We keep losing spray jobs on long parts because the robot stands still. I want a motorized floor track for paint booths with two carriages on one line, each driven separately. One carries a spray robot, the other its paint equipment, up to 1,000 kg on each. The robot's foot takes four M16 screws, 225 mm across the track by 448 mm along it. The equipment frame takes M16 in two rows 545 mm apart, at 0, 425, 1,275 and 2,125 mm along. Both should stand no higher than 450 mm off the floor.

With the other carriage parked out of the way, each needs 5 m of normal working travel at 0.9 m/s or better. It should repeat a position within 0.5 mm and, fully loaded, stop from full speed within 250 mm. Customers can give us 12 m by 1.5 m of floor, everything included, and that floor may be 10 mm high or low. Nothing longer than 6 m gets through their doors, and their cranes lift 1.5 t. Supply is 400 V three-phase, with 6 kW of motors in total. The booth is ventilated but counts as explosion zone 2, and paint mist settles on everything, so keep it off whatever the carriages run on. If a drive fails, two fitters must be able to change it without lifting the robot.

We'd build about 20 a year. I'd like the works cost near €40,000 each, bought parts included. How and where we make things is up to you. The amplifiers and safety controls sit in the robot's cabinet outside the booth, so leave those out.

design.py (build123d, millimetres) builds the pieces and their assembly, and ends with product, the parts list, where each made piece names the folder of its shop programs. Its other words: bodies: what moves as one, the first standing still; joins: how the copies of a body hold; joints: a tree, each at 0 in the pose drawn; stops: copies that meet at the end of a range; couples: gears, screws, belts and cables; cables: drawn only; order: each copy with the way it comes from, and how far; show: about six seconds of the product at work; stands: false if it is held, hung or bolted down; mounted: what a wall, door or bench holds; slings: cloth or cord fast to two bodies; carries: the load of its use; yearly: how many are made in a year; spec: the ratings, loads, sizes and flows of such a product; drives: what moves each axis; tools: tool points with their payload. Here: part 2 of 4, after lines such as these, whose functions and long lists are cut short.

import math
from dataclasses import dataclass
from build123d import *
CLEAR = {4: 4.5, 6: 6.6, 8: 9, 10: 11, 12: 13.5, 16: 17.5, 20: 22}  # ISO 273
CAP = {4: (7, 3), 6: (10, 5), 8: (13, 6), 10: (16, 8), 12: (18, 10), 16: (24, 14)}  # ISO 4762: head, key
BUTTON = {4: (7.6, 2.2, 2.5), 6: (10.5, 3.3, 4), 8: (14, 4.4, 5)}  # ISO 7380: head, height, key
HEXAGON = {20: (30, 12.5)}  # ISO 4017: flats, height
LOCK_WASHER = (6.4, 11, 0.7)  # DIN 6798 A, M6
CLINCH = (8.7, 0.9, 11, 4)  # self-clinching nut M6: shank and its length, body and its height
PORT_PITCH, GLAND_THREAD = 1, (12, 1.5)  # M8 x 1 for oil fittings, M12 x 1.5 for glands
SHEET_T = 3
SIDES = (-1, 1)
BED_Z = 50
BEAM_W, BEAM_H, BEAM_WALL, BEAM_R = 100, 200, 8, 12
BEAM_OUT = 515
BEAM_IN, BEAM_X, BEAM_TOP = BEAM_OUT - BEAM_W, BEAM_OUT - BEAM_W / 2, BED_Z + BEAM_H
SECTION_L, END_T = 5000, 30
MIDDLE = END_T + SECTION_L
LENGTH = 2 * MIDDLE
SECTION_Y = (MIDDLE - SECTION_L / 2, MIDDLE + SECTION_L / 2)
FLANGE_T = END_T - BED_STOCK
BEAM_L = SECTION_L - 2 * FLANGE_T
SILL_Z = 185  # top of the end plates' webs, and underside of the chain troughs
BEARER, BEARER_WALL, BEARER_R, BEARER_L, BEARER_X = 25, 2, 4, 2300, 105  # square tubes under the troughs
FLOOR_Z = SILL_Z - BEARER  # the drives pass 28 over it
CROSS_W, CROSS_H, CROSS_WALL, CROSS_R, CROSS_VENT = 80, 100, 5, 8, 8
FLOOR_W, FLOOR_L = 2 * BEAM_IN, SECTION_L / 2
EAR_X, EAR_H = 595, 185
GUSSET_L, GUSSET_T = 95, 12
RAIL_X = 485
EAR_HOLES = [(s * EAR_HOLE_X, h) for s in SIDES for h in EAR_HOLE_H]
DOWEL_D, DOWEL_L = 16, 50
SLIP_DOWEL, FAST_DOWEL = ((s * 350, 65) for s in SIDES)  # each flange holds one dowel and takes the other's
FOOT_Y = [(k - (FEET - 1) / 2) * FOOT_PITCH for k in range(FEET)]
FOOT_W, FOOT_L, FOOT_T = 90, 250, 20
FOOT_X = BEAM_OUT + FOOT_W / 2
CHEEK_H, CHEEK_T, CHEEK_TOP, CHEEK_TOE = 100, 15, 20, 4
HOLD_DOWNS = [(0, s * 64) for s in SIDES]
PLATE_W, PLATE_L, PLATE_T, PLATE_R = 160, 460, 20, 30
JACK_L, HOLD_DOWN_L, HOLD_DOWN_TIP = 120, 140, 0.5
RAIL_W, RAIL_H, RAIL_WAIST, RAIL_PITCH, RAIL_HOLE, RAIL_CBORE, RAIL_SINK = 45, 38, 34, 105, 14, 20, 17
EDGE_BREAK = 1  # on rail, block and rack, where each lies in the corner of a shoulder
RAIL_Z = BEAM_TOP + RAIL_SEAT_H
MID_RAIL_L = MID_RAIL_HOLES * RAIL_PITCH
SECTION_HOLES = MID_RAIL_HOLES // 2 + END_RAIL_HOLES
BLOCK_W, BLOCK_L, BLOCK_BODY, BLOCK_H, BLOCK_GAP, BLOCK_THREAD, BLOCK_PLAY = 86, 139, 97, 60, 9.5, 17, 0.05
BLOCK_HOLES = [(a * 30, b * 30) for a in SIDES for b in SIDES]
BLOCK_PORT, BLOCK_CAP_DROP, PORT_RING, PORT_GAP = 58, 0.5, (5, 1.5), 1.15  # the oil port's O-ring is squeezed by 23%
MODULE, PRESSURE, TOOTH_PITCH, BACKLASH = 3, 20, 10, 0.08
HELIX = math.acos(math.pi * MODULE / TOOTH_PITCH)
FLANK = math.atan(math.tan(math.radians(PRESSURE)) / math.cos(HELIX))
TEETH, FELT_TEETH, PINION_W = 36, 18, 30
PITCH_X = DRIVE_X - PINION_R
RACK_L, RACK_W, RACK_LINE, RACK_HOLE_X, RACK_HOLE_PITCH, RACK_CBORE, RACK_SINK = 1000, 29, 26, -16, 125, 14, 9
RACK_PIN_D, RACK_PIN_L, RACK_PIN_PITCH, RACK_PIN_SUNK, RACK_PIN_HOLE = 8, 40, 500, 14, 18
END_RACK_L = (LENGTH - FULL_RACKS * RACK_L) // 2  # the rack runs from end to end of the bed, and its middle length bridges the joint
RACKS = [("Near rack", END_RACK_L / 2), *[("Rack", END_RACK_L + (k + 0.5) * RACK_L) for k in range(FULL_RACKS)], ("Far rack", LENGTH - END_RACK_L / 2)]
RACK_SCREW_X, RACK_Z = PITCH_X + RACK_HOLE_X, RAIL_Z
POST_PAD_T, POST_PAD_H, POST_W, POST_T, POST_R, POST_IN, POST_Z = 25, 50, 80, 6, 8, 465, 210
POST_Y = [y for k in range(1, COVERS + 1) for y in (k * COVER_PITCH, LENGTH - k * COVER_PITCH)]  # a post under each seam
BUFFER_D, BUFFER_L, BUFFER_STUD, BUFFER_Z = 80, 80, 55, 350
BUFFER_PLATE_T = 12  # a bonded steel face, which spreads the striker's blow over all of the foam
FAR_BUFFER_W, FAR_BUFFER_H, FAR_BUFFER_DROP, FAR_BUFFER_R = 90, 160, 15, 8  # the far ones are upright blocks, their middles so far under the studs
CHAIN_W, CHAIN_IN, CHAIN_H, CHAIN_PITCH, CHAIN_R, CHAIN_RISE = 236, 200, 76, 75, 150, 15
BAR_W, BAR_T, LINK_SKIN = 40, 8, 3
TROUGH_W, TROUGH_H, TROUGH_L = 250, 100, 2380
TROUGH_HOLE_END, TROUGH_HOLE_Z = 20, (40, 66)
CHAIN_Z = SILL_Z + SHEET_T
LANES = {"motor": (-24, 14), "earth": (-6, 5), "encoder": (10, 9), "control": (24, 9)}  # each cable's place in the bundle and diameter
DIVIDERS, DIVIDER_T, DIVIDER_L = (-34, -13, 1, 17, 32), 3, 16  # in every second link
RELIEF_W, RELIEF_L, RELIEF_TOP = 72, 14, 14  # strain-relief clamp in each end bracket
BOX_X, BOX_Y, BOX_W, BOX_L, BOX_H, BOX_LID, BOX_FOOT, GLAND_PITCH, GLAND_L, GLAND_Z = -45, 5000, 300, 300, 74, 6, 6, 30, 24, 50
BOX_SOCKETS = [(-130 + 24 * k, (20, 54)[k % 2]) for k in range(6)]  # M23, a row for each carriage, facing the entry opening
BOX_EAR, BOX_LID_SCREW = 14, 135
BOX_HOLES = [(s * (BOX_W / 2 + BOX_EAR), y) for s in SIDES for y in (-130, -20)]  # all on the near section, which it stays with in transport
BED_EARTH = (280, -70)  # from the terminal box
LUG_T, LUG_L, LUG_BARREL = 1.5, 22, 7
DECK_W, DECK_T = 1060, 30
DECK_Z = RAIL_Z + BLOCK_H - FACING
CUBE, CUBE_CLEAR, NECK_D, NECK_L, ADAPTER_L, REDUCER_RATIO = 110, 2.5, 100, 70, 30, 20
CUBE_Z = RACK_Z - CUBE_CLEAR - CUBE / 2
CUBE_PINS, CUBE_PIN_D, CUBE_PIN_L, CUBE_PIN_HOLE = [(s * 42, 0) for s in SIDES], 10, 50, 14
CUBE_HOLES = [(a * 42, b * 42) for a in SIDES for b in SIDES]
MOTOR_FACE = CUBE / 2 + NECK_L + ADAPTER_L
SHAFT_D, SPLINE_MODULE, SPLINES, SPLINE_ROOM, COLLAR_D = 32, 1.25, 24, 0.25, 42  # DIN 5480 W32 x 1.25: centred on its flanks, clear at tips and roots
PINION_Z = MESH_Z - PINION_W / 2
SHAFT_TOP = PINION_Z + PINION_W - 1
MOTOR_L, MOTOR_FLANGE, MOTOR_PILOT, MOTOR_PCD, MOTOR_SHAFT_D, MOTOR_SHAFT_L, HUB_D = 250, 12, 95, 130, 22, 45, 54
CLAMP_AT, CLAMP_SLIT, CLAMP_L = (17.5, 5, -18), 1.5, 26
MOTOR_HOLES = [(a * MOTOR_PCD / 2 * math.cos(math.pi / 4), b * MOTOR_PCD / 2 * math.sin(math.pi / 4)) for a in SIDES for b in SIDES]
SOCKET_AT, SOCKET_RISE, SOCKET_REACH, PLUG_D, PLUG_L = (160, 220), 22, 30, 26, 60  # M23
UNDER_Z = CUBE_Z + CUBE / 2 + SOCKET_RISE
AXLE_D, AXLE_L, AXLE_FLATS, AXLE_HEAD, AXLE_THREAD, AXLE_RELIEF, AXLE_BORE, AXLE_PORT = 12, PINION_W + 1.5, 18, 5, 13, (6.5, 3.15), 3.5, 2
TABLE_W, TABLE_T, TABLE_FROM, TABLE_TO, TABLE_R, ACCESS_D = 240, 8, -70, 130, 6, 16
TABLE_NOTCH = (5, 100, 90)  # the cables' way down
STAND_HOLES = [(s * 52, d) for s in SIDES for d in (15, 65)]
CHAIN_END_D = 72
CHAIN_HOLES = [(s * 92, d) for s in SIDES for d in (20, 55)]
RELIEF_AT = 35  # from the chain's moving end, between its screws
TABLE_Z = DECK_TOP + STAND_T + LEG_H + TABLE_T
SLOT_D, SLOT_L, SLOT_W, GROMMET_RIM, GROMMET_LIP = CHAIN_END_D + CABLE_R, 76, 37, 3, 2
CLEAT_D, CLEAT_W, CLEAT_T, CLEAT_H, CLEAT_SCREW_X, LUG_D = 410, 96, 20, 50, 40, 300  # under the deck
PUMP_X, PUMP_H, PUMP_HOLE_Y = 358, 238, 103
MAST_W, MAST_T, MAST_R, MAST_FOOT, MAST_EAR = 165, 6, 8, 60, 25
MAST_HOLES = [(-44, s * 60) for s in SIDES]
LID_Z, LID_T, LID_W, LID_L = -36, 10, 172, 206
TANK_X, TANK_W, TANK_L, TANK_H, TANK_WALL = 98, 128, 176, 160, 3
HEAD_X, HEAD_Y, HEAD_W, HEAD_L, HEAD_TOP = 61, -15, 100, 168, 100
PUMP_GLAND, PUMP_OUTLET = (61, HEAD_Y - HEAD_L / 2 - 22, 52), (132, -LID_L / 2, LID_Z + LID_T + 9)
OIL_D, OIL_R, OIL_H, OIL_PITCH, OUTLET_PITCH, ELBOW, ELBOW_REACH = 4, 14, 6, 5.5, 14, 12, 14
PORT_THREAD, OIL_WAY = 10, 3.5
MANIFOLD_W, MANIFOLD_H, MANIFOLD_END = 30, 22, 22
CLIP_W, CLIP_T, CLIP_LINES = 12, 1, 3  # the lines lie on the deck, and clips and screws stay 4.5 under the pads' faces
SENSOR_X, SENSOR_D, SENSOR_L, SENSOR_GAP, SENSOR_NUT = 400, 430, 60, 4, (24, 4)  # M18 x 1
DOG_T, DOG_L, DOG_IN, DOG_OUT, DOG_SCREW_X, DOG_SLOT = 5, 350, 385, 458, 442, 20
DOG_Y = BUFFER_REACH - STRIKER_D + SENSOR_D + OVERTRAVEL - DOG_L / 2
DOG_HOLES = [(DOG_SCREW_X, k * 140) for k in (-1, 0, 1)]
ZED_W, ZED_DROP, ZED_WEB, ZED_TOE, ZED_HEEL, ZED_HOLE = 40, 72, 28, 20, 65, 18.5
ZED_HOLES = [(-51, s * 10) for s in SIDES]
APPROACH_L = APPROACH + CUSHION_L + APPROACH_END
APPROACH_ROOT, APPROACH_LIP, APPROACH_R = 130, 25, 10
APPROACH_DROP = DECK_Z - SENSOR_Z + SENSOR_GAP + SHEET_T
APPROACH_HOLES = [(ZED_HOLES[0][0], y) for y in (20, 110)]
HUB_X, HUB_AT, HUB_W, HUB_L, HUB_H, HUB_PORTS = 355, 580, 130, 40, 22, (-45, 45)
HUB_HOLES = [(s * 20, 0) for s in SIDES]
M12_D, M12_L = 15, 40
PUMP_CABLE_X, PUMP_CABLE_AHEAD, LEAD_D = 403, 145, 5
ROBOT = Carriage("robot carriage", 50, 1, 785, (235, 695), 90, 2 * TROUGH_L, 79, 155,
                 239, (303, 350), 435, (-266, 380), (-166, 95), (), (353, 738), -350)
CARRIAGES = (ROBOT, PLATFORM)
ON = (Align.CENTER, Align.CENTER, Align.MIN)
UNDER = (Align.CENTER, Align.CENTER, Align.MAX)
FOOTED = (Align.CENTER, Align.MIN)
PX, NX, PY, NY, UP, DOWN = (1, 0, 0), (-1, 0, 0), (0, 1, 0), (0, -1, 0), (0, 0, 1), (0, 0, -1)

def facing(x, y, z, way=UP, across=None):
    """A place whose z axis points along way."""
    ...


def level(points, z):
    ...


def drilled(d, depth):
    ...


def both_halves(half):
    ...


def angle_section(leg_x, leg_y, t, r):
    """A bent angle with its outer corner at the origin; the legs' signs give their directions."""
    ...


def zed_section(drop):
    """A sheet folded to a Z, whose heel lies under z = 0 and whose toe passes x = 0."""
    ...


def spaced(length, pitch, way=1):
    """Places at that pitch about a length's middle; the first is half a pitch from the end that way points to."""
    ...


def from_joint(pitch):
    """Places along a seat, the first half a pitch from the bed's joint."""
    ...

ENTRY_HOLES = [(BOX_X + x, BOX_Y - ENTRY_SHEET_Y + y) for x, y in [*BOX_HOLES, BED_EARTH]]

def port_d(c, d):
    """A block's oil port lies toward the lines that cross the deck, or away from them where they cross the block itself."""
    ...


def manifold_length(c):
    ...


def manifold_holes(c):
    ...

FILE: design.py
def make_stand_table():
    x0, x1, d0 = TABLE_NOTCH
    with BuildPart() as table:
        with BuildSketch() as outline:
            with Locations((0, TABLE_FROM)):
                Rectangle(TABLE_W, TABLE_TO - TABLE_FROM, align=FOOTED)
            with Locations((x0, d0)):
                Rectangle(x1 - x0, TABLE_TO, align=Align.MIN, mode=Mode.SUBTRACT)
            fillet(outline.vertices(), TABLE_R)
            with Locations(*STAND_HOLES):
                Circle(ACCESS_D / 2, mode=Mode.SUBTRACT)  # the driver's way to the base's screws
        extrude(amount=TABLE_T)
        with level(CHAIN_HOLES, TABLE_T):
            drilled(6, TABLE_T)
    return table.part


def mast_outline(low):
    """The pump stand's upright, from the height low to its top."""
    with BuildSketch() as outline:
        with Locations((0, low)):
            Rectangle(MAST_W, PUMP_H - low, align=FOOTED)
        with Locations((0, PUMP_H)):
            SlotCenterToCenter(2 * PUMP_HOLE_Y, 2 * MAST_EAR)
        with Locations(*[(s * PUMP_HOLE_Y, PUMP_H) for s in SIDES]):
            Circle(CLEAR[8] / 2, mode=Mode.SUBTRACT)
    return outline.sketch


def make_pump_stand():
    knee = 2 * (MAST_R + MAST_T)
    section, upright = angle_section(-MAST_FOOT, knee, MAST_T, MAST_R), mast_outline(knee)
    with BuildPart() as stand:
        extrude(Plane.XZ * section, MAST_W / 2, both=True)
        extrude(Plane.YZ * upright, MAST_T, dir=NX)
        with level(MAST_HOLES, MAST_T):
            drilled(CLEAR[8], MAST_T)
    return stand.part


def make_sensor_bracket():
    section = zed_section(ZED_DROP)
    with BuildPart() as bracket:
        extrude(section, ZED_W / 2, both=True)
        with level(ZED_HOLES, 0):
            drilled(CLEAR[6], SHEET_T)
        Hole(ZED_HOLE / 2)
    return bracket.part


def make_approach_dog():
    """It hangs under the platform's inner end, and its toe reaches out under the robot carriage"""
    section = zed_section(APPROACH_DROP)
    with BuildPart() as dog:
        extrude(Pos(0, APPROACH_ROOT) * section, APPROACH_ROOT + APPROACH_L, dir=NY)
        with BuildSketch(Plane.YZ) as clearing:
            with Locations((0, APPROACH_LIP - APPROACH_DROP)):
                RectangleRounded(2 * APPROACH_L, 2 * APPROACH_DROP, APPROACH_R, align=(Align.MAX, Align.MIN))
        extrude(clearing.sketch, ZED_HEEL, dir=NX, mode=Mode.SUBTRACT)
        with level(APPROACH_HOLES, 0):
            drilled(CLEAR[6], SHEET_T)
    return dog.part


# ---------------------------------------------------------------- bought: fasteners
def hex_socket(key, top, depth):
    with BuildSketch(Plane.XY.offset(top)) as hexagon:
        RegularPolygon(key / 2, 6, major_radius=False)
    extrude(hexagon.sketch, -depth, mode=Mode.SUBTRACT)


def make_cap_screw(size, length):
    head, key = CAP[size]
    with BuildPart() as screw:
        Cylinder(head / 2, size, align=ON)
        chamfer(screw.edges().sort_by(Axis.Z)[-1], size / 10)
        Cylinder(size / 2, length, align=UNDER)
        hex_socket(key, size, 0.55 * size)
    return screw.part


def make_hexagon_screw(size, length):
    flats, height = HEXAGON[size]
    with BuildPart() as screw:
        with BuildSketch():
            RegularPolygon(flats / 2, 6, major_radius=False)
        extrude(amount=height)
        Cylinder(size / 2, length, align=UNDER)
    return screw.part


def make_button_screw(size, length):
    head, height, key = BUTTON[size]
    with BuildPart() as screw:
        with BuildSketch(Plane.XZ):
            with BuildLine():
                Polyline((0.6 * key, height), (0, height), (0, -length), (size / 2, -length), (size / 2, 0), (head / 2, 0), (head / 2, 0.15 * height))
                RadiusArc((head / 2, 0.15 * height), (0.6 * key, height), -0.6 * head)
            make_face()
        revolve(axis=Axis.Z)
        hex_socket(key, height, 0.6 * height)
    return screw.part


def make_nut(size, flats, height):
    with BuildPart() as nut:
        with BuildSketch():
            RegularPolygon(flats / 2, 6, major_radius=False)
            Circle(size / 2, mode=Mode.SUBTRACT)
        extrude(amount=height)
    return nut.part


def make_washer(bore, outside, t):
    with BuildPart() as washer:
        Cylinder(outside / 2, t, align=ON)
        Hole(bore / 2)
    return washer.part


def make_clinch_nut():
    shank, sunk, body, height = CLINCH
    with BuildPart() as nut:
        Cylinder(body / 2, height, align=ON)
        Cylinder(shank / 2, sunk, align=UNDER)
        Hole(3)
    return nut.part


def make_port_ring():
    bore, cord = PORT_RING
    with BuildPart() as ring:
        Torus((bore + cord) / 2, cord / 2)
    return ring.part


def make_dowel(d, length):
    with BuildPart() as dowel:
        Cylinder(d / 2, length, align=ON)
        chamfer(dowel.edges().filter_by(GeomType.CIRCLE), d / 10)
    return dowel.part


def make_pull_dowel(d, length):
    """ISO 8735, with the puller's thread in its upper end."""
    with BuildPart() as dowel:
        add(make_dowel(d, length))
        with Locations((0, 0, length)):
            drilled(d / 2, d)
    return dowel.part


def make_buffer(d, length, stud, stud_length, rounded):
    with BuildPart() as buffer:
        Cylinder(d / 2, length, align=UNDER)
        if rounded:
            fillet(buffer.edges().sort_by(Axis.Z)[0], d / 16)
        Cylinder(stud / 2, stud_length, align=ON)
    return buffer.part


def make_buffer_plate():
    with BuildPart() as plate:
        Cylinder(BUFFER_D / 2, BUFFER_PLATE_T, align=UNDER)
        chamfer(plate.edges().sort_by(Axis.Z)[0], 1)
    return plate.part


def far_buffer_outline():
    with BuildSketch() as outline:
        with Locations((0, -FAR_BUFFER_DROP)):
            RectangleRounded(FAR_BUFFER_W, FAR_BUFFER_H, FAR_BUFFER_R)
    return outline.sketch


def make_far_buffer():
    with BuildPart() as buffer:
        extrude(far_buffer_outline(), -BUFFER_L)
        Cylinder(6, BUFFER_STUD, align=ON)
    return buffer.part


def make_far_buffer_plate():
    with BuildPart() as plate:
        extrude(far_buffer_outline(), -BUFFER_PLATE_T)
        chamfer(plate.edges().group_by(Axis.Z)[0], 1)
    return plate.part


def make_cap(d, height, wall):
    """A cup, open downward, that is pressed into a bore until its top is flush."""
    with BuildPart() as cap:
        Cylinder(d / 2, height, align=UNDER)
        chamfer(cap.edges().sort_by(Axis.Z)[0], 0.5)
        with Locations((0, 0, -wall)):
            drilled(d - 2 * wall, height)
    return cap.part


# ---------------------------------------------------------------- bought: guides and drive
def rail_section(play):
    w, n, h = RAIL_W / 2 + play, RAIL_WAIST / 2 + play, RAIL_H
    with BuildSketch(Plane.XZ) as section:
        Polygon(*both_halves([(w, 0), (w, 0.42 * h), (n, 0.56 * h), (n, 0.64 * h), (w, 0.78 * h), (w, 0.94 * h + play), (w - 0.06 * h, h + play)]), align=None)
    return section.sketch


def rail_holes(count):
    return [(0, (k + 0.5) * RAIL_PITCH) for k in range(count)]


def make_rail(length, count, lead_in=0):
    with BuildPart() as rail:
        extrude(rail_section(0), length, dir=PY)
        if lead_in:
            chamfer(rail.edges().group_by(Axis.Y)[-1].filter_by(lambda e: e.center().Z > 0), lead_in)
        chamfer(rail.edges().filter_by(Axis.Y).group_by(Axis.Z)[0], EDGE_BREAK)
        with level(rail_holes(count), RAIL_H):
            drilled(RAIL_HOLE, RAIL_H)
            drilled(RAIL_CBORE, RAIL_SINK)
    return rail.part


def make_guide_block():
    with BuildPart() as block:
        with Locations((0, 0, BLOCK_GAP)):
            Box(BLOCK_W, BLOCK_BODY, BLOCK_H - BLOCK_GAP, align=ON)
            chamfer(block.edges().filter_by(Axis.Y).group_by(Axis.Z)[-1], EDGE_BREAK)
            Box(BLOCK_W - 2, BLOCK_L, BLOCK_H - BLOCK_GAP - BLOCK_CAP_DROP, align=ON)  # end caps and seals
        extrude(rail_section(BLOCK_PLAY), BLOCK_L, both=True, mode=Mode.SUBTRACT)
        with level(BLOCK_HOLES, BLOCK_H):
            drilled(12, BLOCK_THREAD)
        with Locations((0, BLOCK_PORT, BLOCK_H)):
            drilled(PORT_RING[0] + 2 * PORT_RING[1], PORT_GAP)
            drilled(OIL_WAY, 8)
    return block.part


def make_rack(length, way=1):
    """Its holes are measured from the end that way points to; the bed's first and last lengths are cut from full ones."""
    lean, slope = RACK_W * math.tan(HELIX), math.tan(FLANK)
    tip, root = MODULE, -1.25 * MODULE
    half = TOOTH_PITCH / 4
    teeth = [(x, (k + 0.5) * TOOTH_PITCH - length / 2 + s * (half - x * slope))
             for k in range(length // TOOTH_PITCH) for x, s in ((root, -1), (tip, -1), (tip, 1), (root, 1))]
    with BuildPart() as rack:
        with BuildSketch():
            with Locations((0, -lean / 2)):
                Polygon((-RACK_LINE, -length / 2), (root, -length / 2), *teeth, (root, length / 2), (-RACK_LINE, length / 2), align=None)
        extrude(amount=math.hypot(RACK_W, lean), dir=Vector(0, lean, RACK_W).normalized())
        chamfer(rack.edges().group_by(Axis.Z)[0].sort_by(Axis.X)[0], EDGE_BREAK)
        with level([(RACK_HOLE_X, y) for y in spaced(length, RACK_HOLE_PITCH, way)], RACK_W):
            drilled(CLEAR[8], RACK_W)
            drilled(RACK_CBORE, RACK_SINK)
        with level([(RACK_HOLE_X, y) for y in spaced(length, RACK_PIN_PITCH, way)], RACK_W):
            drilled(RACK_PIN_D, RACK_W)  # sold as a pilot hole; drilled on into the seat and reamed with it, once the joint is set with a toothed gauge
    return rack.part


def helical_wheel(teeth, backlash):
    """Involute teeth, PINION_W wide about z = 0, where one of them points to -x."""
    r = teeth * TOOTH_PITCH / math.tau
    base, root, tip = r * math.cos(FLANK), r - 1.25 * MODULE, r + MODULE
    twist = PINION_W * math.tan(HELIX) / r

    def flank(k, s, q):
        roll = math.acos(min(base / q, 1))
        half = (TOOTH_PITCH / 2 - backlash) / (2 * r) + math.tan(FLANK) - FLANK - math.tan(roll) + roll
        angle = math.pi + twist / 2 + k * math.tau / teeth + s * half
        return q * math.cos(angle), q * math.sin(angle)

    radii = [root + (tip - root) * k / 6 for k in range(7)]
    with BuildSketch(Plane.XY.offset(-PINION_W / 2)) as section:
        with BuildLine():
            for k in range(teeth):
                Spline(*[flank(k, -1, q) for q in radii])
                Line(flank(k, -1, tip), flank(k, 1, tip))
                Spline(*[flank(k, 1, q) for q in reversed(radii)])
                Line(flank(k, 1, root), flank(k + 1, -1, root))
        make_face()
    return Solid.extrude_linear_with_rotation(section.sketch.face(), (0, 0, -PINION_W / 2), (0, 0, PINION_W), -math.degrees(twist))


def spline_section(room):
    tip, root = SHAFT_D / 2 - 0.1 * SPLINE_MODULE, SHAFT_D / 2 - 1.1 * SPLINE_MODULE

    def half(r):
        return math.pi * SPLINE_MODULE / 4 - (r - (tip + root) / 2) * math.tan(math.radians(30))
    tooth = [Vector(r + room, s * half(r + room)) for r, s in ((root, -1), (tip, -1), (tip, 1), (root, 1))]
    with BuildSketch() as section:
        Polygon(*[p.rotate(Axis.Z, k * 360 / SPLINES) for k in range(SPLINES) for p in tooth], align=None)
    return section.sketch


def make_pinion():
    wheel, bore = helical_wheel(TEETH, BACKLASH), spline_section(SPLINE_ROOM)
    with BuildPart() as pinion:
        add(wheel)
        extrude(bore, PINION_W, both=True, mode=Mode.SUBTRACT)
    return pinion.part


def make_felt_pinion():
    wheel = helical_wheel(FELT_TEETH, 4 * BACKLASH)
    with BuildPart() as pinion:
        add(wheel)
        Hole(AXLE_D / 2 + 0.1)
    return pinion.part


def spindle(d, start, end, race, play=0):
    """A unit's shaft along z, with the collar that its bearings hold between the heights race."""
    with BuildPart() as shaft:
        with Locations((0, 0, start - play)):
            Cylinder(d / 2 + play, end - start + 2 * play, align=ON)
        with Locations((0, 0, race[0] - play)):
            Cylinder(0.75 * d + play, race[1] - race[0] + 2 * play, align=ON)
    return shaft.part


OUTPUT = (COLLAR_D, -CUBE / 2 + 10, PINION_Z - CUBE_Z, (28, 45))
INPUT = (HUB_D, COLLAR_D / 2 + 1 - MOTOR_FACE, -8, (-80, -60))
ROTOR = (MOTOR_SHAFT_D + 8, -MOTOR_L + 20, -2, (-170, -40))
RUNNING = 0.05


def reducer_mouth(side):
    """The motor's flange, turned so that the hub's clamping screw looks to that side."""
    return facing(0, MOTOR_FACE, 0, PY, (0, 0, side))


def make_reducer():
    output, hub = spindle(*OUTPUT, RUNNING), spindle(*INPUT, RUNNING)
    flange = reducer_mouth(1)
    with BuildPart() as case:
        Box(CUBE, CUBE, CUBE)
        chamfer(case.edges().filter_by(Axis.Y), 3)
        with Locations(flange):
            Cylinder(NECK_D / 2, NECK_L + ADAPTER_L, align=UNDER)
            Box(CUBE, CUBE, ADAPTER_L, align=UNDER)
            drilled(MOTOR_PILOT, 8)
            add(hub, mode=Mode.SUBTRACT)
            with Locations(*MOTOR_HOLES):
                drilled(8, 22)
        with Locations(*[reducer_mouth(s) * facing(*CLAMP_AT, NY) for s in SIDES]):  # the key's way to the clamping screw, from either side
            drilled(10, CUBE)
        add(output, mode=Mode.SUBTRACT)
        with Locations(*[facing(s * CUBE / 2, y, z, (s, 0, 0)) for s in SIDES for y, z in CUBE_HOLES]):
            drilled(10, 20)
        with Locations(*[facing(s * CUBE / 2, y, z, (s, 0, 0)) for s in SIDES for y, z in CUBE_PINS]):
            drilled(CUBE_PIN_D, CUBE_PIN_HOLE)
    return case.part


def make_reducer_output():
    spline = spline_section(0)
    with BuildPart() as shaft:
        add(spindle(*OUTPUT))
        extrude(spline, SHAFT_TOP - CUBE_Z, dir=UP)
        with Locations((0, 0, SHAFT_TOP - CUBE_Z)):
            drilled(12, 28)
    return shaft.part


def make_reducer_input():
    with BuildPart() as hub:
        add(spindle(*INPUT))
        drilled(MOTOR_SHAFT_D, MOTOR_SHAFT_L + 2)
        Box(HUB_D, CLAMP_SLIT, CLAMP_L + 8, align=(Align.MIN, Align.CENTER, Align.MAX), mode=Mode.SUBTRACT)
        with Locations(facing(*CLAMP_AT, PY)):
            Cylinder(5.5, HUB_D, align=ON, mode=Mode.SUBTRACT)
            drilled(CLEAR[6], CLAMP_AT[1])
            drilled(6, HUB_D)
    return hub.part


def make_motor():
    rotor = spindle(*ROTOR, RUNNING)
    with BuildPart() as motor:
        Box(CUBE, CUBE, MOTOR_FLANGE, align=UNDER)
        chamfer(motor.edges().filter_by(Axis.Z), 3)
        with BuildSketch():
            RegularPolygon(CUBE / 2, 8, major_radius=False, rotation=22.5)
        extrude(amount=-MOTOR_L)
        chamfer(motor.edges().group_by(Axis.Z)[0], 4)
        Cylinder(MOTOR_PILOT / 2, 3, align=ON)
        with Locations(*MOTOR_HOLES):
            drilled(CLEAR[8], MOTOR_FLANGE)
        Hole(MOTOR_SHAFT_D / 2 + 0.5, 4)
        add(rotor, mode=Mode.SUBTRACT)
    return motor.part


def make_motor_rotor():
    with BuildPart() as rotor:
        add(spindle(*ROTOR))
        with Locations((0, 0, MOTOR_SHAFT_L)):
            Cylinder(MOTOR_SHAFT_D / 2, MOTOR_SHAFT_L + 4, align=UNDER)
    return rotor.part


def make_motor_socket():
    with BuildPart() as socket:
        Box(PLUG_D, PLUG_D, SOCKET_RISE + PLUG_D / 2, align=ON)
        fillet(socket.edges().filter_by(Axis.Y).group_by(Axis.Z)[-1].sort_by(Axis.X)[0], PLUG_D / 2)
        with Locations(facing(0, 0, SOCKET_RISE, PX)):
            Cylinder(23 / 2, SOCKET_REACH, align=ON)
    return socket.part


def make_plug(d, thread, engaged, length):
    """A round plug along z, whose coupling nut reaches below z = 0."""
    with BuildPart() as plug:
        with Locations((0, 0, -engaged)):
            Cylinder(d / 2, 0.4 * length + engaged, align=ON)
        Cylinder(0.42 * d, length, align=ON)
        drilled(thread, engaged)
    return plug.part


# ---------------------------------------------------------------- bought: chains
def chain_path(c, travel=0):
    """The centre line in the chain's own (y, z) at that travel of its carriage, as a function of the length from the fixed end: point and heading."""
    rise, height = math.radians(CHAIN_RISE), TABLE_Z - CHAIN_Z
    gentle = CHAIN_R + (height - 2 * CHAIN_R) / (1 - math.cos(rise))
    arcs = [(gentle, rise), (CHAIN_R, math.pi - rise)]
    moving_end = (c.y(CHAIN_END_D) + travel - c.chain_fixed) * c.way
    straights = c.chain_links * CHAIN_PITCH - sum(r * a for r, a in arcs)
    lower = (straights - moving_end - (gentle - CHAIN_R) * math.sin(rise)) / 2

    def at(s):
        y, z, turn, left = -min(s, lower), CHAIN_H / 2, 0, max(s - lower, 0)
        for r, a in arcs:
            step = min(left / r, a)
            y -= r * (math.sin(turn + step) - math.sin(turn))
            z += r * (math.cos(turn) - math.cos(turn + step))
            turn, left = turn + step, left - r * step
        return Vector(y + left, z), Vector(-math.cos(turn), math.sin(turn))
    return at


def chain_pins(c, split=1):
    path = chain_path(c)
    return [path(k * CHAIN_PITCH / split) for k in range(split * c.chain_links + 1)]


def chain_sockets(c):
    return [(s * (TROUGH_W / 2 - SHEET_T), -TROUGH_HOLE_END, z - SHEET_T) for s in SIDES for z in TROUGH_HOLE_Z]


def in_chain(c, lane):
    return c.way * (c.slot_x + lane - c.chain_x)


def strain_relief(c, top):
    """A clamp about the chain's centre line that grips each cable; its halves are drawn as one"""
    floor = 1 - CHAIN_H / 2
    with BuildPart() as clamp:
        with Locations((in_chain(c, 0), 0, floor)):
            Box(RELIEF_W, RELIEF_L, top - floor, align=ON)
        for lane, d in LANES.values():
            with Locations(facing(in_chain(c, lane), 0, 0, PY)):
                Hole(d / 2)
    return clamp.part


def chain_link(plates, dividers=()):
    """What one link adds to the chain's two cheeks: a pair of crossbars, dividers, and the outer plates that lap round the previous link's eye."""
    half, cheek = CHAIN_H / 2, CHAIN_W / 2 - LINK_SKIN
    with BuildPart() as link:
        with BuildSketch(Plane.YZ):
            with Locations(*[(0, s * (half - 1 - BAR_T / 2)) for s in SIDES]):
                Rectangle(BAR_W, BAR_T)
        extrude(amount=CHAIN_IN / 2 + 1, both=True)
        for x in dividers:
            with Locations((x, 0)):
                Box(DIVIDER_T, DIVIDER_L, CHAIN_H - BAR_T)
        if plates:
            with BuildSketch(*[Plane.YZ.offset(s * cheek) for s in SIDES]):
                Rectangle(CHAIN_PITCH, 0.6 * CHAIN_H)
                with Locations((CHAIN_PITCH / 2, 0)):
                    Circle(half - 4)
                with Locations((-CHAIN_PITCH / 2, 0)):
                    Circle(half - 1, mode=Mode.SUBTRACT)
            extrude(amount=LINK_SKIN, both=True)
    return link.part


def make_chain(c):
    pins = chain_pins(c)
    half, cheek, moving_end = CHAIN_H / 2, CHAIN_W / 2 - LINK_SKIN, pins[-1][0]
    edges = [[p + Vector(-t.Y, t.X) * s * half for p, t in chain_pins(c, 3)] for s in SIDES]
    places = [Location((0, (a + b).X / 2, (a + b).Y / 2), (math.degrees(math.atan2((b - a).Y, (b - a).X)), 0, 0)) for (a, _), (b, _) in zip(pins, pins[1:])]
    first, links = chain_link(False), (chain_link(True), chain_link(True, [in_chain(c, lane) for lane in DIVIDERS]))
    clamps = [Pos(0, -CHAIN_PITCH / 2, half) * strain_relief(c, half - BAR_T), Pos(0, moving_end.X - RELIEF_AT, moving_end.Y) * strain_relief(c, RELIEF_TOP)]
    with BuildPart() as chain:
        with BuildSketch(*[Plane.YZ.offset(s * (CHAIN_IN / 2 + cheek) / 2) for s in SIDES]):
            Polygon(*edges[0], *reversed(edges[1]), align=None)
        extrude(amount=(cheek - CHAIN_IN / 2) / 2, both=True)
        with Locations((0, moving_end.X, moving_end.Y - half)):  # the moving end's foot
            Box(CHAIN_IN, CHAIN_PITCH - 5, BAR_T, align=(Align.CENTER, Align.MAX, Align.MIN))
            with level([(x, d - CHAIN_END_D) for x, d in CHAIN_HOLES], BAR_T):
                drilled(CLEAR[6], BAR_T)
        with Locations(*[facing(x, y, z, (math.copysign(1, x), 0, 0)) for x, y, z in chain_sockets(c)]):  # the fixed end's inserts
            Cylinder(9, TROUGH_W / 2 - SHEET_T - cheek, align=UNDER)
            drilled(6, 16)
        add([places[0] * first, *clamps, *[place * links[k % 2] for k, place in enumerate(places[1:-1])]], clean=False)
    return chain.part


def box_gland(c, k):
    """Where the k-th cable of a carriage leaves the terminal box, and its way."""
    if c is ROBOT:
        return (BOX_W / 2 + GLAND_L, (k + 1) * GLAND_PITCH, GLAND_Z), PX
    return (c.slot_x - BOX_X + (k - 1) * GLAND_PITCH, BOX_L / 2 + GLAND_L, GLAND_Z), PY


EARTH_GLAND = (BOX_W / 2 + GLAND_L, BED_EARTH[1], 20)


def make_terminal_box():
    with BuildPart() as box:
        with BuildSketch():
            RectangleRounded(BOX_W, BOX_L, 6)
        extrude(amount=BOX_H)
        with level(BOX_HOLES, BOX_FOOT):
            Box(2 * BOX_EAR + 2, 20, BOX_FOOT, align=UNDER)
            drilled(CLEAR[6], BOX_FOOT)
        with Locations(facing(*EARTH_GLAND, PX), *[facing(*at, way) for c in CARRIAGES for at, way in (box_gland(c, k) for k in range(len(LANES)))]):
            Cylinder(12, GLAND_L, align=UNDER)
        with Locations(*[facing(x, -BOX_L / 2, z, NY) for x, z in BOX_SOCKETS]):  # keyed sockets for the cabinet's cables
            Cylinder(23 / 2, 20, align=ON)
            with Locations((0, 0, 20)):
                drilled(19, 15)
    return box.part


def make_terminal_lid():
    with BuildPart() as lid:
        with BuildSketch():
            RectangleRounded(BOX_W + 3, BOX_L + 3, 7)
        extrude(amount=BOX_LID)
        fillet(lid.edges().group_by(Axis.Z)[-1], 3)
        with level([(a * BOX_LID_SCREW, b * BOX_LID_SCREW) for a in SIDES for b in SIDES], BOX_LID):  # its captive screws
            Cylinder(5, 3, align=ON)
    return lid.part


def make_grommet():
    with BuildPart() as grommet:
        for wider, start, height in ((GROMMET_RIM, 0, 3), (0, -DECK_T, DECK_T), (GROMMET_LIP, -DECK_T - 3, 3)):
            with BuildSketch(Plane.XY.offset(start)):
                SlotOverall(SLOT_L + 2 * wider, SLOT_W + 2 * wider)
            extrude(amount=height)
        chamfer(grommet.edges().group_by(Axis.Z)[0], GROMMET_LIP)
        for lane, d in LANES.values():
            with Locations((lane, 0)):
                Hole(d / 2 + 0.5)
    return grommet.part

def make_cable_cleat():
    """Its two halves are drawn as one."""
    with BuildPart() as cleat:
        Box(CLEAT_W, CLEAT_T, CLEAT_H, align=UNDER)
        for lane, d in (LANES[name] for name in ("motor", "encoder", "control")):
            with Locations(facing(lane, 0, UNDER_Z - DECK_Z, PY)):
                Hole(d / 2)
        with Locations(*[(s * CLEAT_SCREW_X, 0) for s in SIDES]):
            Hole(CLEAR[6] / 2)
    return cleat.part


def make_lead_gland():
    with BuildPart() as gland:
        with BuildSketch():
            RegularPolygon(7.5, 6, major_radius=False)
        extrude(amount=5)
        Cylinder(7, 20, align=ON)
        fillet(gland.edges().sort_by(Axis.Z)[-1], 3)
        Cylinder(GLAND_THREAD[0] / 2, 12, align=UNDER)
        Hole(LEAD_D / 2)
    return gland.part


def make_earth_lug():
    with BuildPart() as lug:
        with BuildSketch():
            Circle(6)
            Rectangle(LUG_L / 2 + 1, LUG_BARREL - 1, align=(Align.MIN, Align.CENTER))
            Circle(3.2, mode=Mode.SUBTRACT)
        extrude(amount=LUG_T)
        with Locations(facing(LUG_L, 0, LUG_BARREL / 2 + 0.2, PX)):
            Cylinder(LUG_BARREL / 2, LUG_L / 2, align=UNDER)
    return lug.part


# ---------------------------------------------------------------- bought: lubrication and sensors
def make_pump_lid():
    with BuildPart() as lid:
        with BuildSketch(Plane.XY.offset(LID_Z)):
            with Locations((LID_W / 2, 0)):
                RectangleRounded(LID_W, LID_L, 6)
        extrude(amount=LID_T)
        with Locations((0, 0, LID_Z)):
            Box(LID_T, 2 * PUMP_HOLE_Y + 24, 12 - LID_Z, align=(Align.MIN, Align.CENTER, Align.MIN))
        with Locations(*[facing(0, s * PUMP_HOLE_Y, 0, NX) for s in SIDES]):
            drilled(8, LID_T)
        with Locations(facing(*PUMP_OUTLET, NY)):
            Box(14, 18, 22, align=UNDER)
        with Locations((LID_W - 30, 45, LID_Z + LID_T)):  # filler cap
            Cylinder(20, 14, align=ON)
        with Locations(*[(LID_W - 10, s * (LID_L / 2 - 10), LID_Z + LID_T) for s in SIDES]):  # the tank's screws
            Cylinder(4, 3, align=ON)
    return lid.part


def make_pump_tank():
    with BuildPart() as tank:
        with BuildSketch():
            RectangleRounded(TANK_W, TANK_L, 14)
        extrude(amount=-TANK_H)
        fillet(tank.edges().group_by(Axis.Z)[0], 6)
        with BuildSketch():
            RectangleRounded(TANK_W - 2 * TANK_WALL, TANK_L - 2 * TANK_WALL, 14 - TANK_WALL)
        extrude(amount=2 * TANK_WALL - TANK_H, mode=Mode.SUBTRACT)
    return tank.part


def make_pump_head():
    with BuildPart() as head:
        with BuildSketch():
            RectangleRounded(HEAD_W, HEAD_L, 6)
        extrude(amount=HEAD_TOP - LID_Z - LID_T)
        fillet(head.edges().group_by(Axis.Z)[-1], 4)
        with Locations((0, -42, HEAD_TOP - LID_Z - LID_T)):  # feed button
            Cylinder(9, 3, align=ON)
        with Locations((0, 42, HEAD_TOP - LID_Z - LID_T)):  # gauge window
            Cylinder(20, 2, align=ON)
    return head.part


def make_pump_gland():
    with BuildPart() as gland:
        with BuildSketch():
            RegularPolygon(14, 6, major_radius=False)
        extrude(amount=6)
        Cylinder(11, 22, align=ON)
        fillet(gland.edges().sort_by(Axis.Z)[-1], 4)
    return gland.part


def outlet_x(c, k):
    return (k - (c.outlets - 1) / 2) * OUTLET_PITCH


def make_oil_distributor(c):
    length = manifold_length(c)
    with BuildPart() as block:
        Box(length, MANIFOLD_W, MANIFOLD_H, align=ON)
        chamfer(block.edges().filter_by(Axis.X).group_by(Axis.Z)[-1], 2)
        with Locations(*[facing(outlet_x(c, k), MANIFOLD_W / 2, OIL_H, PY) for k in range(c.outlets)]):
            Cylinder(5, ELBOW_REACH, align=ON)
        with Locations(facing(c.way * length / 2, 4, OIL_H, (c.way, 0, 0))):
            Cylinder(5, ELBOW_REACH, align=ON)
        with level([(outlet_x(c, k), 0) for k in range(c.outlets)], MANIFOLD_H):  # metering caps
            Cylinder(4.5, 6, align=ON)
        with level(manifold_holes(c), MANIFOLD_H):
            drilled(CLEAR[4], MANIFOLD_H)
    return block.part


def make_oil_elbow():
    with BuildPart() as elbow:
        Box(ELBOW, ELBOW, ELBOW, align=ON)
        Cylinder(4, 8, align=UNDER)
        with Locations(facing(0, 0, OIL_H, PX)):
            Cylinder(4.5, ELBOW_REACH, align=ON)
        with Locations((0, 0, OIL_H)):
            drilled(AXLE_BORE, OIL_H + 8)
    return elbow.part


def make_oil_clip():
    near, far = CLIP_W - OIL_D / 2 - 0.5, CLIP_W + CLIP_LINES * OIL_PITCH + OIL_D / 2 + 0.5
    top = OIL_D + CLIP_T
    with BuildPart() as clip:
        with BuildSketch(Plane.YZ) as section:
            Polygon((-CLIP_W / 2, 0), (near, 0), (near, OIL_D), (far, OIL_D), (far, CLIP_T), (far + CLIP_T, CLIP_T), (far + CLIP_T, top),
                    (near - CLIP_T, top), (near - CLIP_T, CLIP_T), (-CLIP_W / 2, CLIP_T), align=None)
            fillet(section.vertices().group_by(Axis.Y)[-1], 1.5 * CLIP_T)
        extrude(amount=CLIP_W / 2, both=True)
        Hole(CLEAR[4] / 2)
    return clip.part


def make_limit_sensor():
    with BuildPart() as sensor:
        Cylinder(9, SENSOR_L, align=ON)
        Cylinder(6, SENSOR_L + 10, align=ON)
    return sensor.part


def make_angled_plug():
    with BuildPart() as plug:
        with Locations((0, 0, -8)):
            Cylinder(M12_D / 2, 24, align=ON)
        with Locations(facing(0, 0, 8, PX)):
            Cylinder(6, 30, align=ON)
        drilled(12, 8)
    return plug.part


def make_port_cap():
    with BuildPart() as cap:
        with Locations((0, 0, 3)):
            Cylinder(M12_D / 2, 11, align=UNDER)
        drilled(12, 8)
    return cap.part


def make_sensor_hub():
    with BuildPart() as hub:
        Box(HUB_W, HUB_L, HUB_H)
        fillet(hub.edges().filter_by(Axis.Z), 5)
        with Locations(*[facing(x, s * HUB_L / 2, 0, (0, s, 0)) for s in SIDES for x in HUB_PORTS]):
            Cylinder(6, 10, align=ON)
        with Locations(facing(-HUB_W / 2, 0, 0, NX)):
            Cylinder(9, 16, align=ON)
        with Locations(*HUB_HOLES):
            Hole(CLEAR[4] / 2)
    return hub.part


# ---------------------------------------------------------------- where each copy goes, in the order of assembly
PLACES, JOINS, BODIES, ORDER = {}, [], {"bed": []}, []
MASTER_SEATS = ("Master seat", "Far master seat")


def copies_at(name, places, body="bed"):
    known = PLACES.setdefault(name, [])
    names = [f"{name}-{len(known) + k + 1}" for k in range(len(places))]
    known += places
    BODIES.setdefault(body, []).extend(names)
    return names


def put(steps, names, way=UP, travel=150):
    steps.append({"put": list(names), "from": list(way), "travel": travel})
    return names


def fit(steps, name, places, way=UP, travel=150, body="bed"):
    return put(steps, copies_at(name, places, body), way, travel)


def join(how, these, those):
    JOINS.extend([a, b, how] for a in these for b in those)


def group(name, steps, into, way=UP, travel=300):
    into += [{"group": name, "steps": steps}, {"put": ["@" + name], "from": list(way), "travel": travel}]


def beside(s, x, y, z):
    """On the side s of the bed, with the piece's x pointing outward."""
    return Location((s * x, y, z), (0, 0, 90 - 90 * s))


def upright(s, y):
    """Across the bed, with the piece's z pointing toward s * y."""
    return facing(0, y, BED_Z, (0, s, 0), (-s, 0, 0))


def bed_section(n, middle):
    """One welded section, with its jacks."""
    steps, feet = [], [middle + y for y in FOOT_Y]
    beams = dict(zip(SIDES, fit(steps, "Side beam", [beside(s, BEAM_X, middle, BED_Z + BEAM_H / 2) for s in SIDES])))
    members = fit(steps, "Cross member", [Pos(0, y, FLOOR_Z - SHEET_T - CROSS_H / 2) for y in feet], UP, 250)
    join("weld", members, beams.values())
    flanges = {}
    for e in SIDES:
        flanges[e] = fit(steps, "Section flange", [upright(e, middle + e * BEAM_L / 2)], (0, e, 0), 60)
        join("weld", flanges[e], beams.values())
        for s in SIDES:
            gusset = fit(steps, "Flange gusset", [facing(s * BEAM_OUT, middle + e * BEAM_L / 2, BED_Z + EAR_H - GUSSET_T / 2, (0, 0, -s * e), (s, 0, 0))])
            join("weld", gusset, [beams[s], *flanges[e]])
    sheets = {}
    for e in SIDES:
        place = Pos(0, middle + e * FLOOR_L / 2, FLOOR_Z - SHEET_T)
        if (n, e) == (0, 1):
            parts = []
            sheets[e] = fit(parts, "Entry sheet", [place])
            join("press", fit(parts, "Clinch nut", [place * facing(x, y, 0, DOWN) for x, y in ENTRY_HOLES], DOWN, 20), sheets[e])
            group("entry sheet", parts, steps, UP, 150)
        else:
            sheets[e] = fit(steps, "Floor sheet", [place])
        join("weld", sheets[e], [*beams.values(), *flanges[e], *members[2 * (e > 0):][:3]])
    master = fit(steps, MASTER_SEATS[n], [Pos(-RAIL_X, MIDDLE, BEAM_TOP)])
    join("weld", master, [beams[-1]])
    join("weld", fit(steps, "Rail seat", [Location((RAIL_X, MIDDLE, BEAM_TOP), (0, 0, 90 - 90 * SIDES[n]))]), [beams[1]])
    for s in SIDES:
        bases = fit(steps, "Foot base", [beside(s, FOOT_X, y, BED_Z) for y in feet], (s, 0, 0))
        join("weld", bases, [beams[s]])
        for e in SIDES:
            cheeks = fit(steps, "Foot cheek", [facing(s * BEAM_OUT, y + e * (FOOT_L - CHEEK_T) / 2, BED_Z + FOOT_T, (0, -s, 0), (s, 0, 0)) for y in feet], (s, 0, 0))
            for cheek, base in zip(cheeks, bases):
                join("weld", [cheek], [base, beams[s]])
        pads = [facing(s * BEAM_OUT, y, POST_Z, (s, 0, 0)) for y in POST_Y if abs(y - middle) < SECTION_L / 2]
        join("weld", fit(steps, "Post pad", pads, (s, 0, 0)), [beams[s]])
    c = CARRIAGES[n]
    for k in (1, 0):
        y = c.chain_fixed - c.way * (k + 0.5) * TROUGH_L
        bearers = fit(steps, "Trough bearer", [Pos(c.chain_x + s * BEARER_X, y, FLOOR_Z + BEARER / 2) for s in SIDES], UP, 250)
        join("weld", bearers, sheets[c.way * (1 - 2 * k)])
        join("weld", fit(steps, "Chain trough", [Pos(c.chain_x, y, SILL_Z)], UP, 250), bearers)
    dowel = facing(-c.way * FAST_DOWEL[0], MIDDLE - DOWEL_L / 2, BED_Z + FAST_DOWEL[1], PY)
    join("press", fit(steps, "Joint dowel", [dowel], (0, c.way, 0), 60), flanges[c.way])
    fit(steps, "Foot nut", [beside(s, FOOT_X, y, BED_Z + FOOT_T) for s in SIDES for y in feet])
    fit(steps, "Jack screw", [beside(s, FOOT_X, y, PLATE_T + JACK_L) for s in SIDES for y in feet])
    return steps


def bed():
    feet = [(s, m + y) for m in SECTION_Y for s in SIDES for y in FOOT_Y]
    fit(ORDER, "Floor plate", [beside(s, FOOT_X, y, 0) for s, y in feet])
    group("near section", bed_section(0, SECTION_Y[0]), ORDER)
    ORDER.extend([{"group": "far section", "steps": bed_section(1, SECTION_Y[1])}, {"put": ["@far section"], "path": [[0, 40, 0], [0, 0, 400]]}])
    fit(ORDER, "Joint bolt", [facing(x, MIDDLE - FLANGE_T, BED_Z + h, NY) for x, h in EAR_HOLES], NY, 90)
    fit(ORDER, "Joint nut", [facing(x, MIDDLE + FLANGE_T, BED_Z + h, PY) for x, h in EAR_HOLES], PY, 40)
    fit(ORDER, "Foot nut", [beside(s, FOOT_X, y + v, BED_Z + FOOT_T) for s, y in feet for _, v in HOLD_DOWNS])
    fit(ORDER, "Hold-down screw", [beside(s, FOOT_X, y + v, HOLD_DOWN_L + HOLD_DOWN_TIP) for s, y in feet for _, v in HOLD_DOWNS])
    middle_rails = fit(ORDER, "Middle rail", [Pos(s * RAIL_X, MIDDLE - MID_RAIL_L / 2, RAIL_Z) for s in SIDES])
    end_rails = fit(ORDER, "End rail", [Location((s * RAIL_X, MIDDLE + e * MID_RAIL_L / 2, RAIL_Z), (0, 0, 90 - 90 * e)) for e in SIDES for s in SIDES])
    holes = [(s, e, out) for s in SIDES for e in SIDES for _, out in rail_holes(SECTION_HOLES)]
    fit(ORDER, "Rail screw", [Pos(s * RAIL_X, MIDDLE + e * out, RAIL_Z + RAIL_H - RAIL_SINK) for s, e, out in holes], UP, 70)
    for cap, (s, e, out) in zip(fit(ORDER, "Rail cap", [Pos(s * RAIL_X, MIDDLE + e * out, RAIL_Z + RAIL_H) for s, e, out in holes], UP, 10), holes):
        join("press", [cap], [middle_rails[s > 0] if out < MID_RAIL_L / 2 else end_rails[2 * (e > 0) + (s > 0)]])
    racks = [copies_at(name, [Pos(PITCH_X, y, RACK_Z)])[0] for name, y in RACKS]
    put(ORDER, racks[::2], PX, 60)
    put(ORDER, racks[1::2], PX, 60)
    fit(ORDER, "Rack screw", [Pos(RACK_SCREW_X, MIDDLE + e * y, RACK_Z + RACK_W - RACK_SINK) for e in SIDES for y in from_joint(RACK_HOLE_PITCH)], UP, 60)
    for e, seat in zip(SIDES, MASTER_SEATS):
        pins = [Pos(RACK_SCREW_X, MIDDLE + e * y, RACK_Z - RACK_PIN_SUNK) for y in from_joint(RACK_PIN_PITCH)]
        join("press", fit(ORDER, "Rack dowel", pins, UP, 60), [f"{seat}-1"])
    dogs = (DOG_Y, LENGTH - DOG_Y)
    fit(ORDER, "Limit dog", [Pos(DOG_SCREW_X, y, BEAM_TOP) for y in dogs])
    fit(ORDER, "Screw M6x16", [Pos(x, y + v, BEAM_TOP + DOG_T) for y in dogs for x, v in DOG_HOLES], UP, 40)
    put(ORDER, copies_at("Terminal box", [Pos(BOX_X, BOX_Y, FLOOR_Z)]) + copies_at("Terminal lid", [Pos(BOX_X, BOX_Y, FLOOR_Z + BOX_H)]))
    fit(ORDER, "Screw M6x16", [Pos(BOX_X + x, BOX_Y + y, FLOOR_Z + BOX_FOOT) for x, y in BOX_HOLES], UP, 30)
    earth = facing(BOX_X + BED_EARTH[0], BOX_Y + BED_EARTH[1], FLOOR_Z, UP, NX)
    fit(ORDER, "Earth lug", [earth], UP, 20)
    fit(ORDER, "Lock washer", [earth * Pos(0, 0, LUG_T)], UP, 20)
    fit(ORDER, "Earth screw", [earth * Pos(0, 0, LUG_T + LOCK_WASHER[2])], UP, 20)
    for c in reversed(CARRIAGES):  # the blocks run on over the near end, the farthest first
        for d in sorted(c.blocks, key=c.y, reverse=True):
            blocks = [Location((s * RAIL_X, c.y(d), RAIL_Z), (0, 0, c.turn + 180 * (port_d(c, d) < d))) for s in SIDES]
            fit(ORDER, "Guide block", blocks, NY, c.y(d), c.name)
            fit(ORDER, "Port ring", [block * Pos(0, BLOCK_PORT, BLOCK_H - PORT_GAP + PORT_RING[1] / 2) for block in blocks], UP, 10, c.name)
    return racks


def rolled(y, teeth):
    """The angle of a wheel that has rolled along the rack to y."""
    return y * 360 / (teeth * TOOTH_PITCH) % 360


def rack_at(y):
    return RACK_COPIES[int((y - END_RACK_L) // RACK_L) + 1]
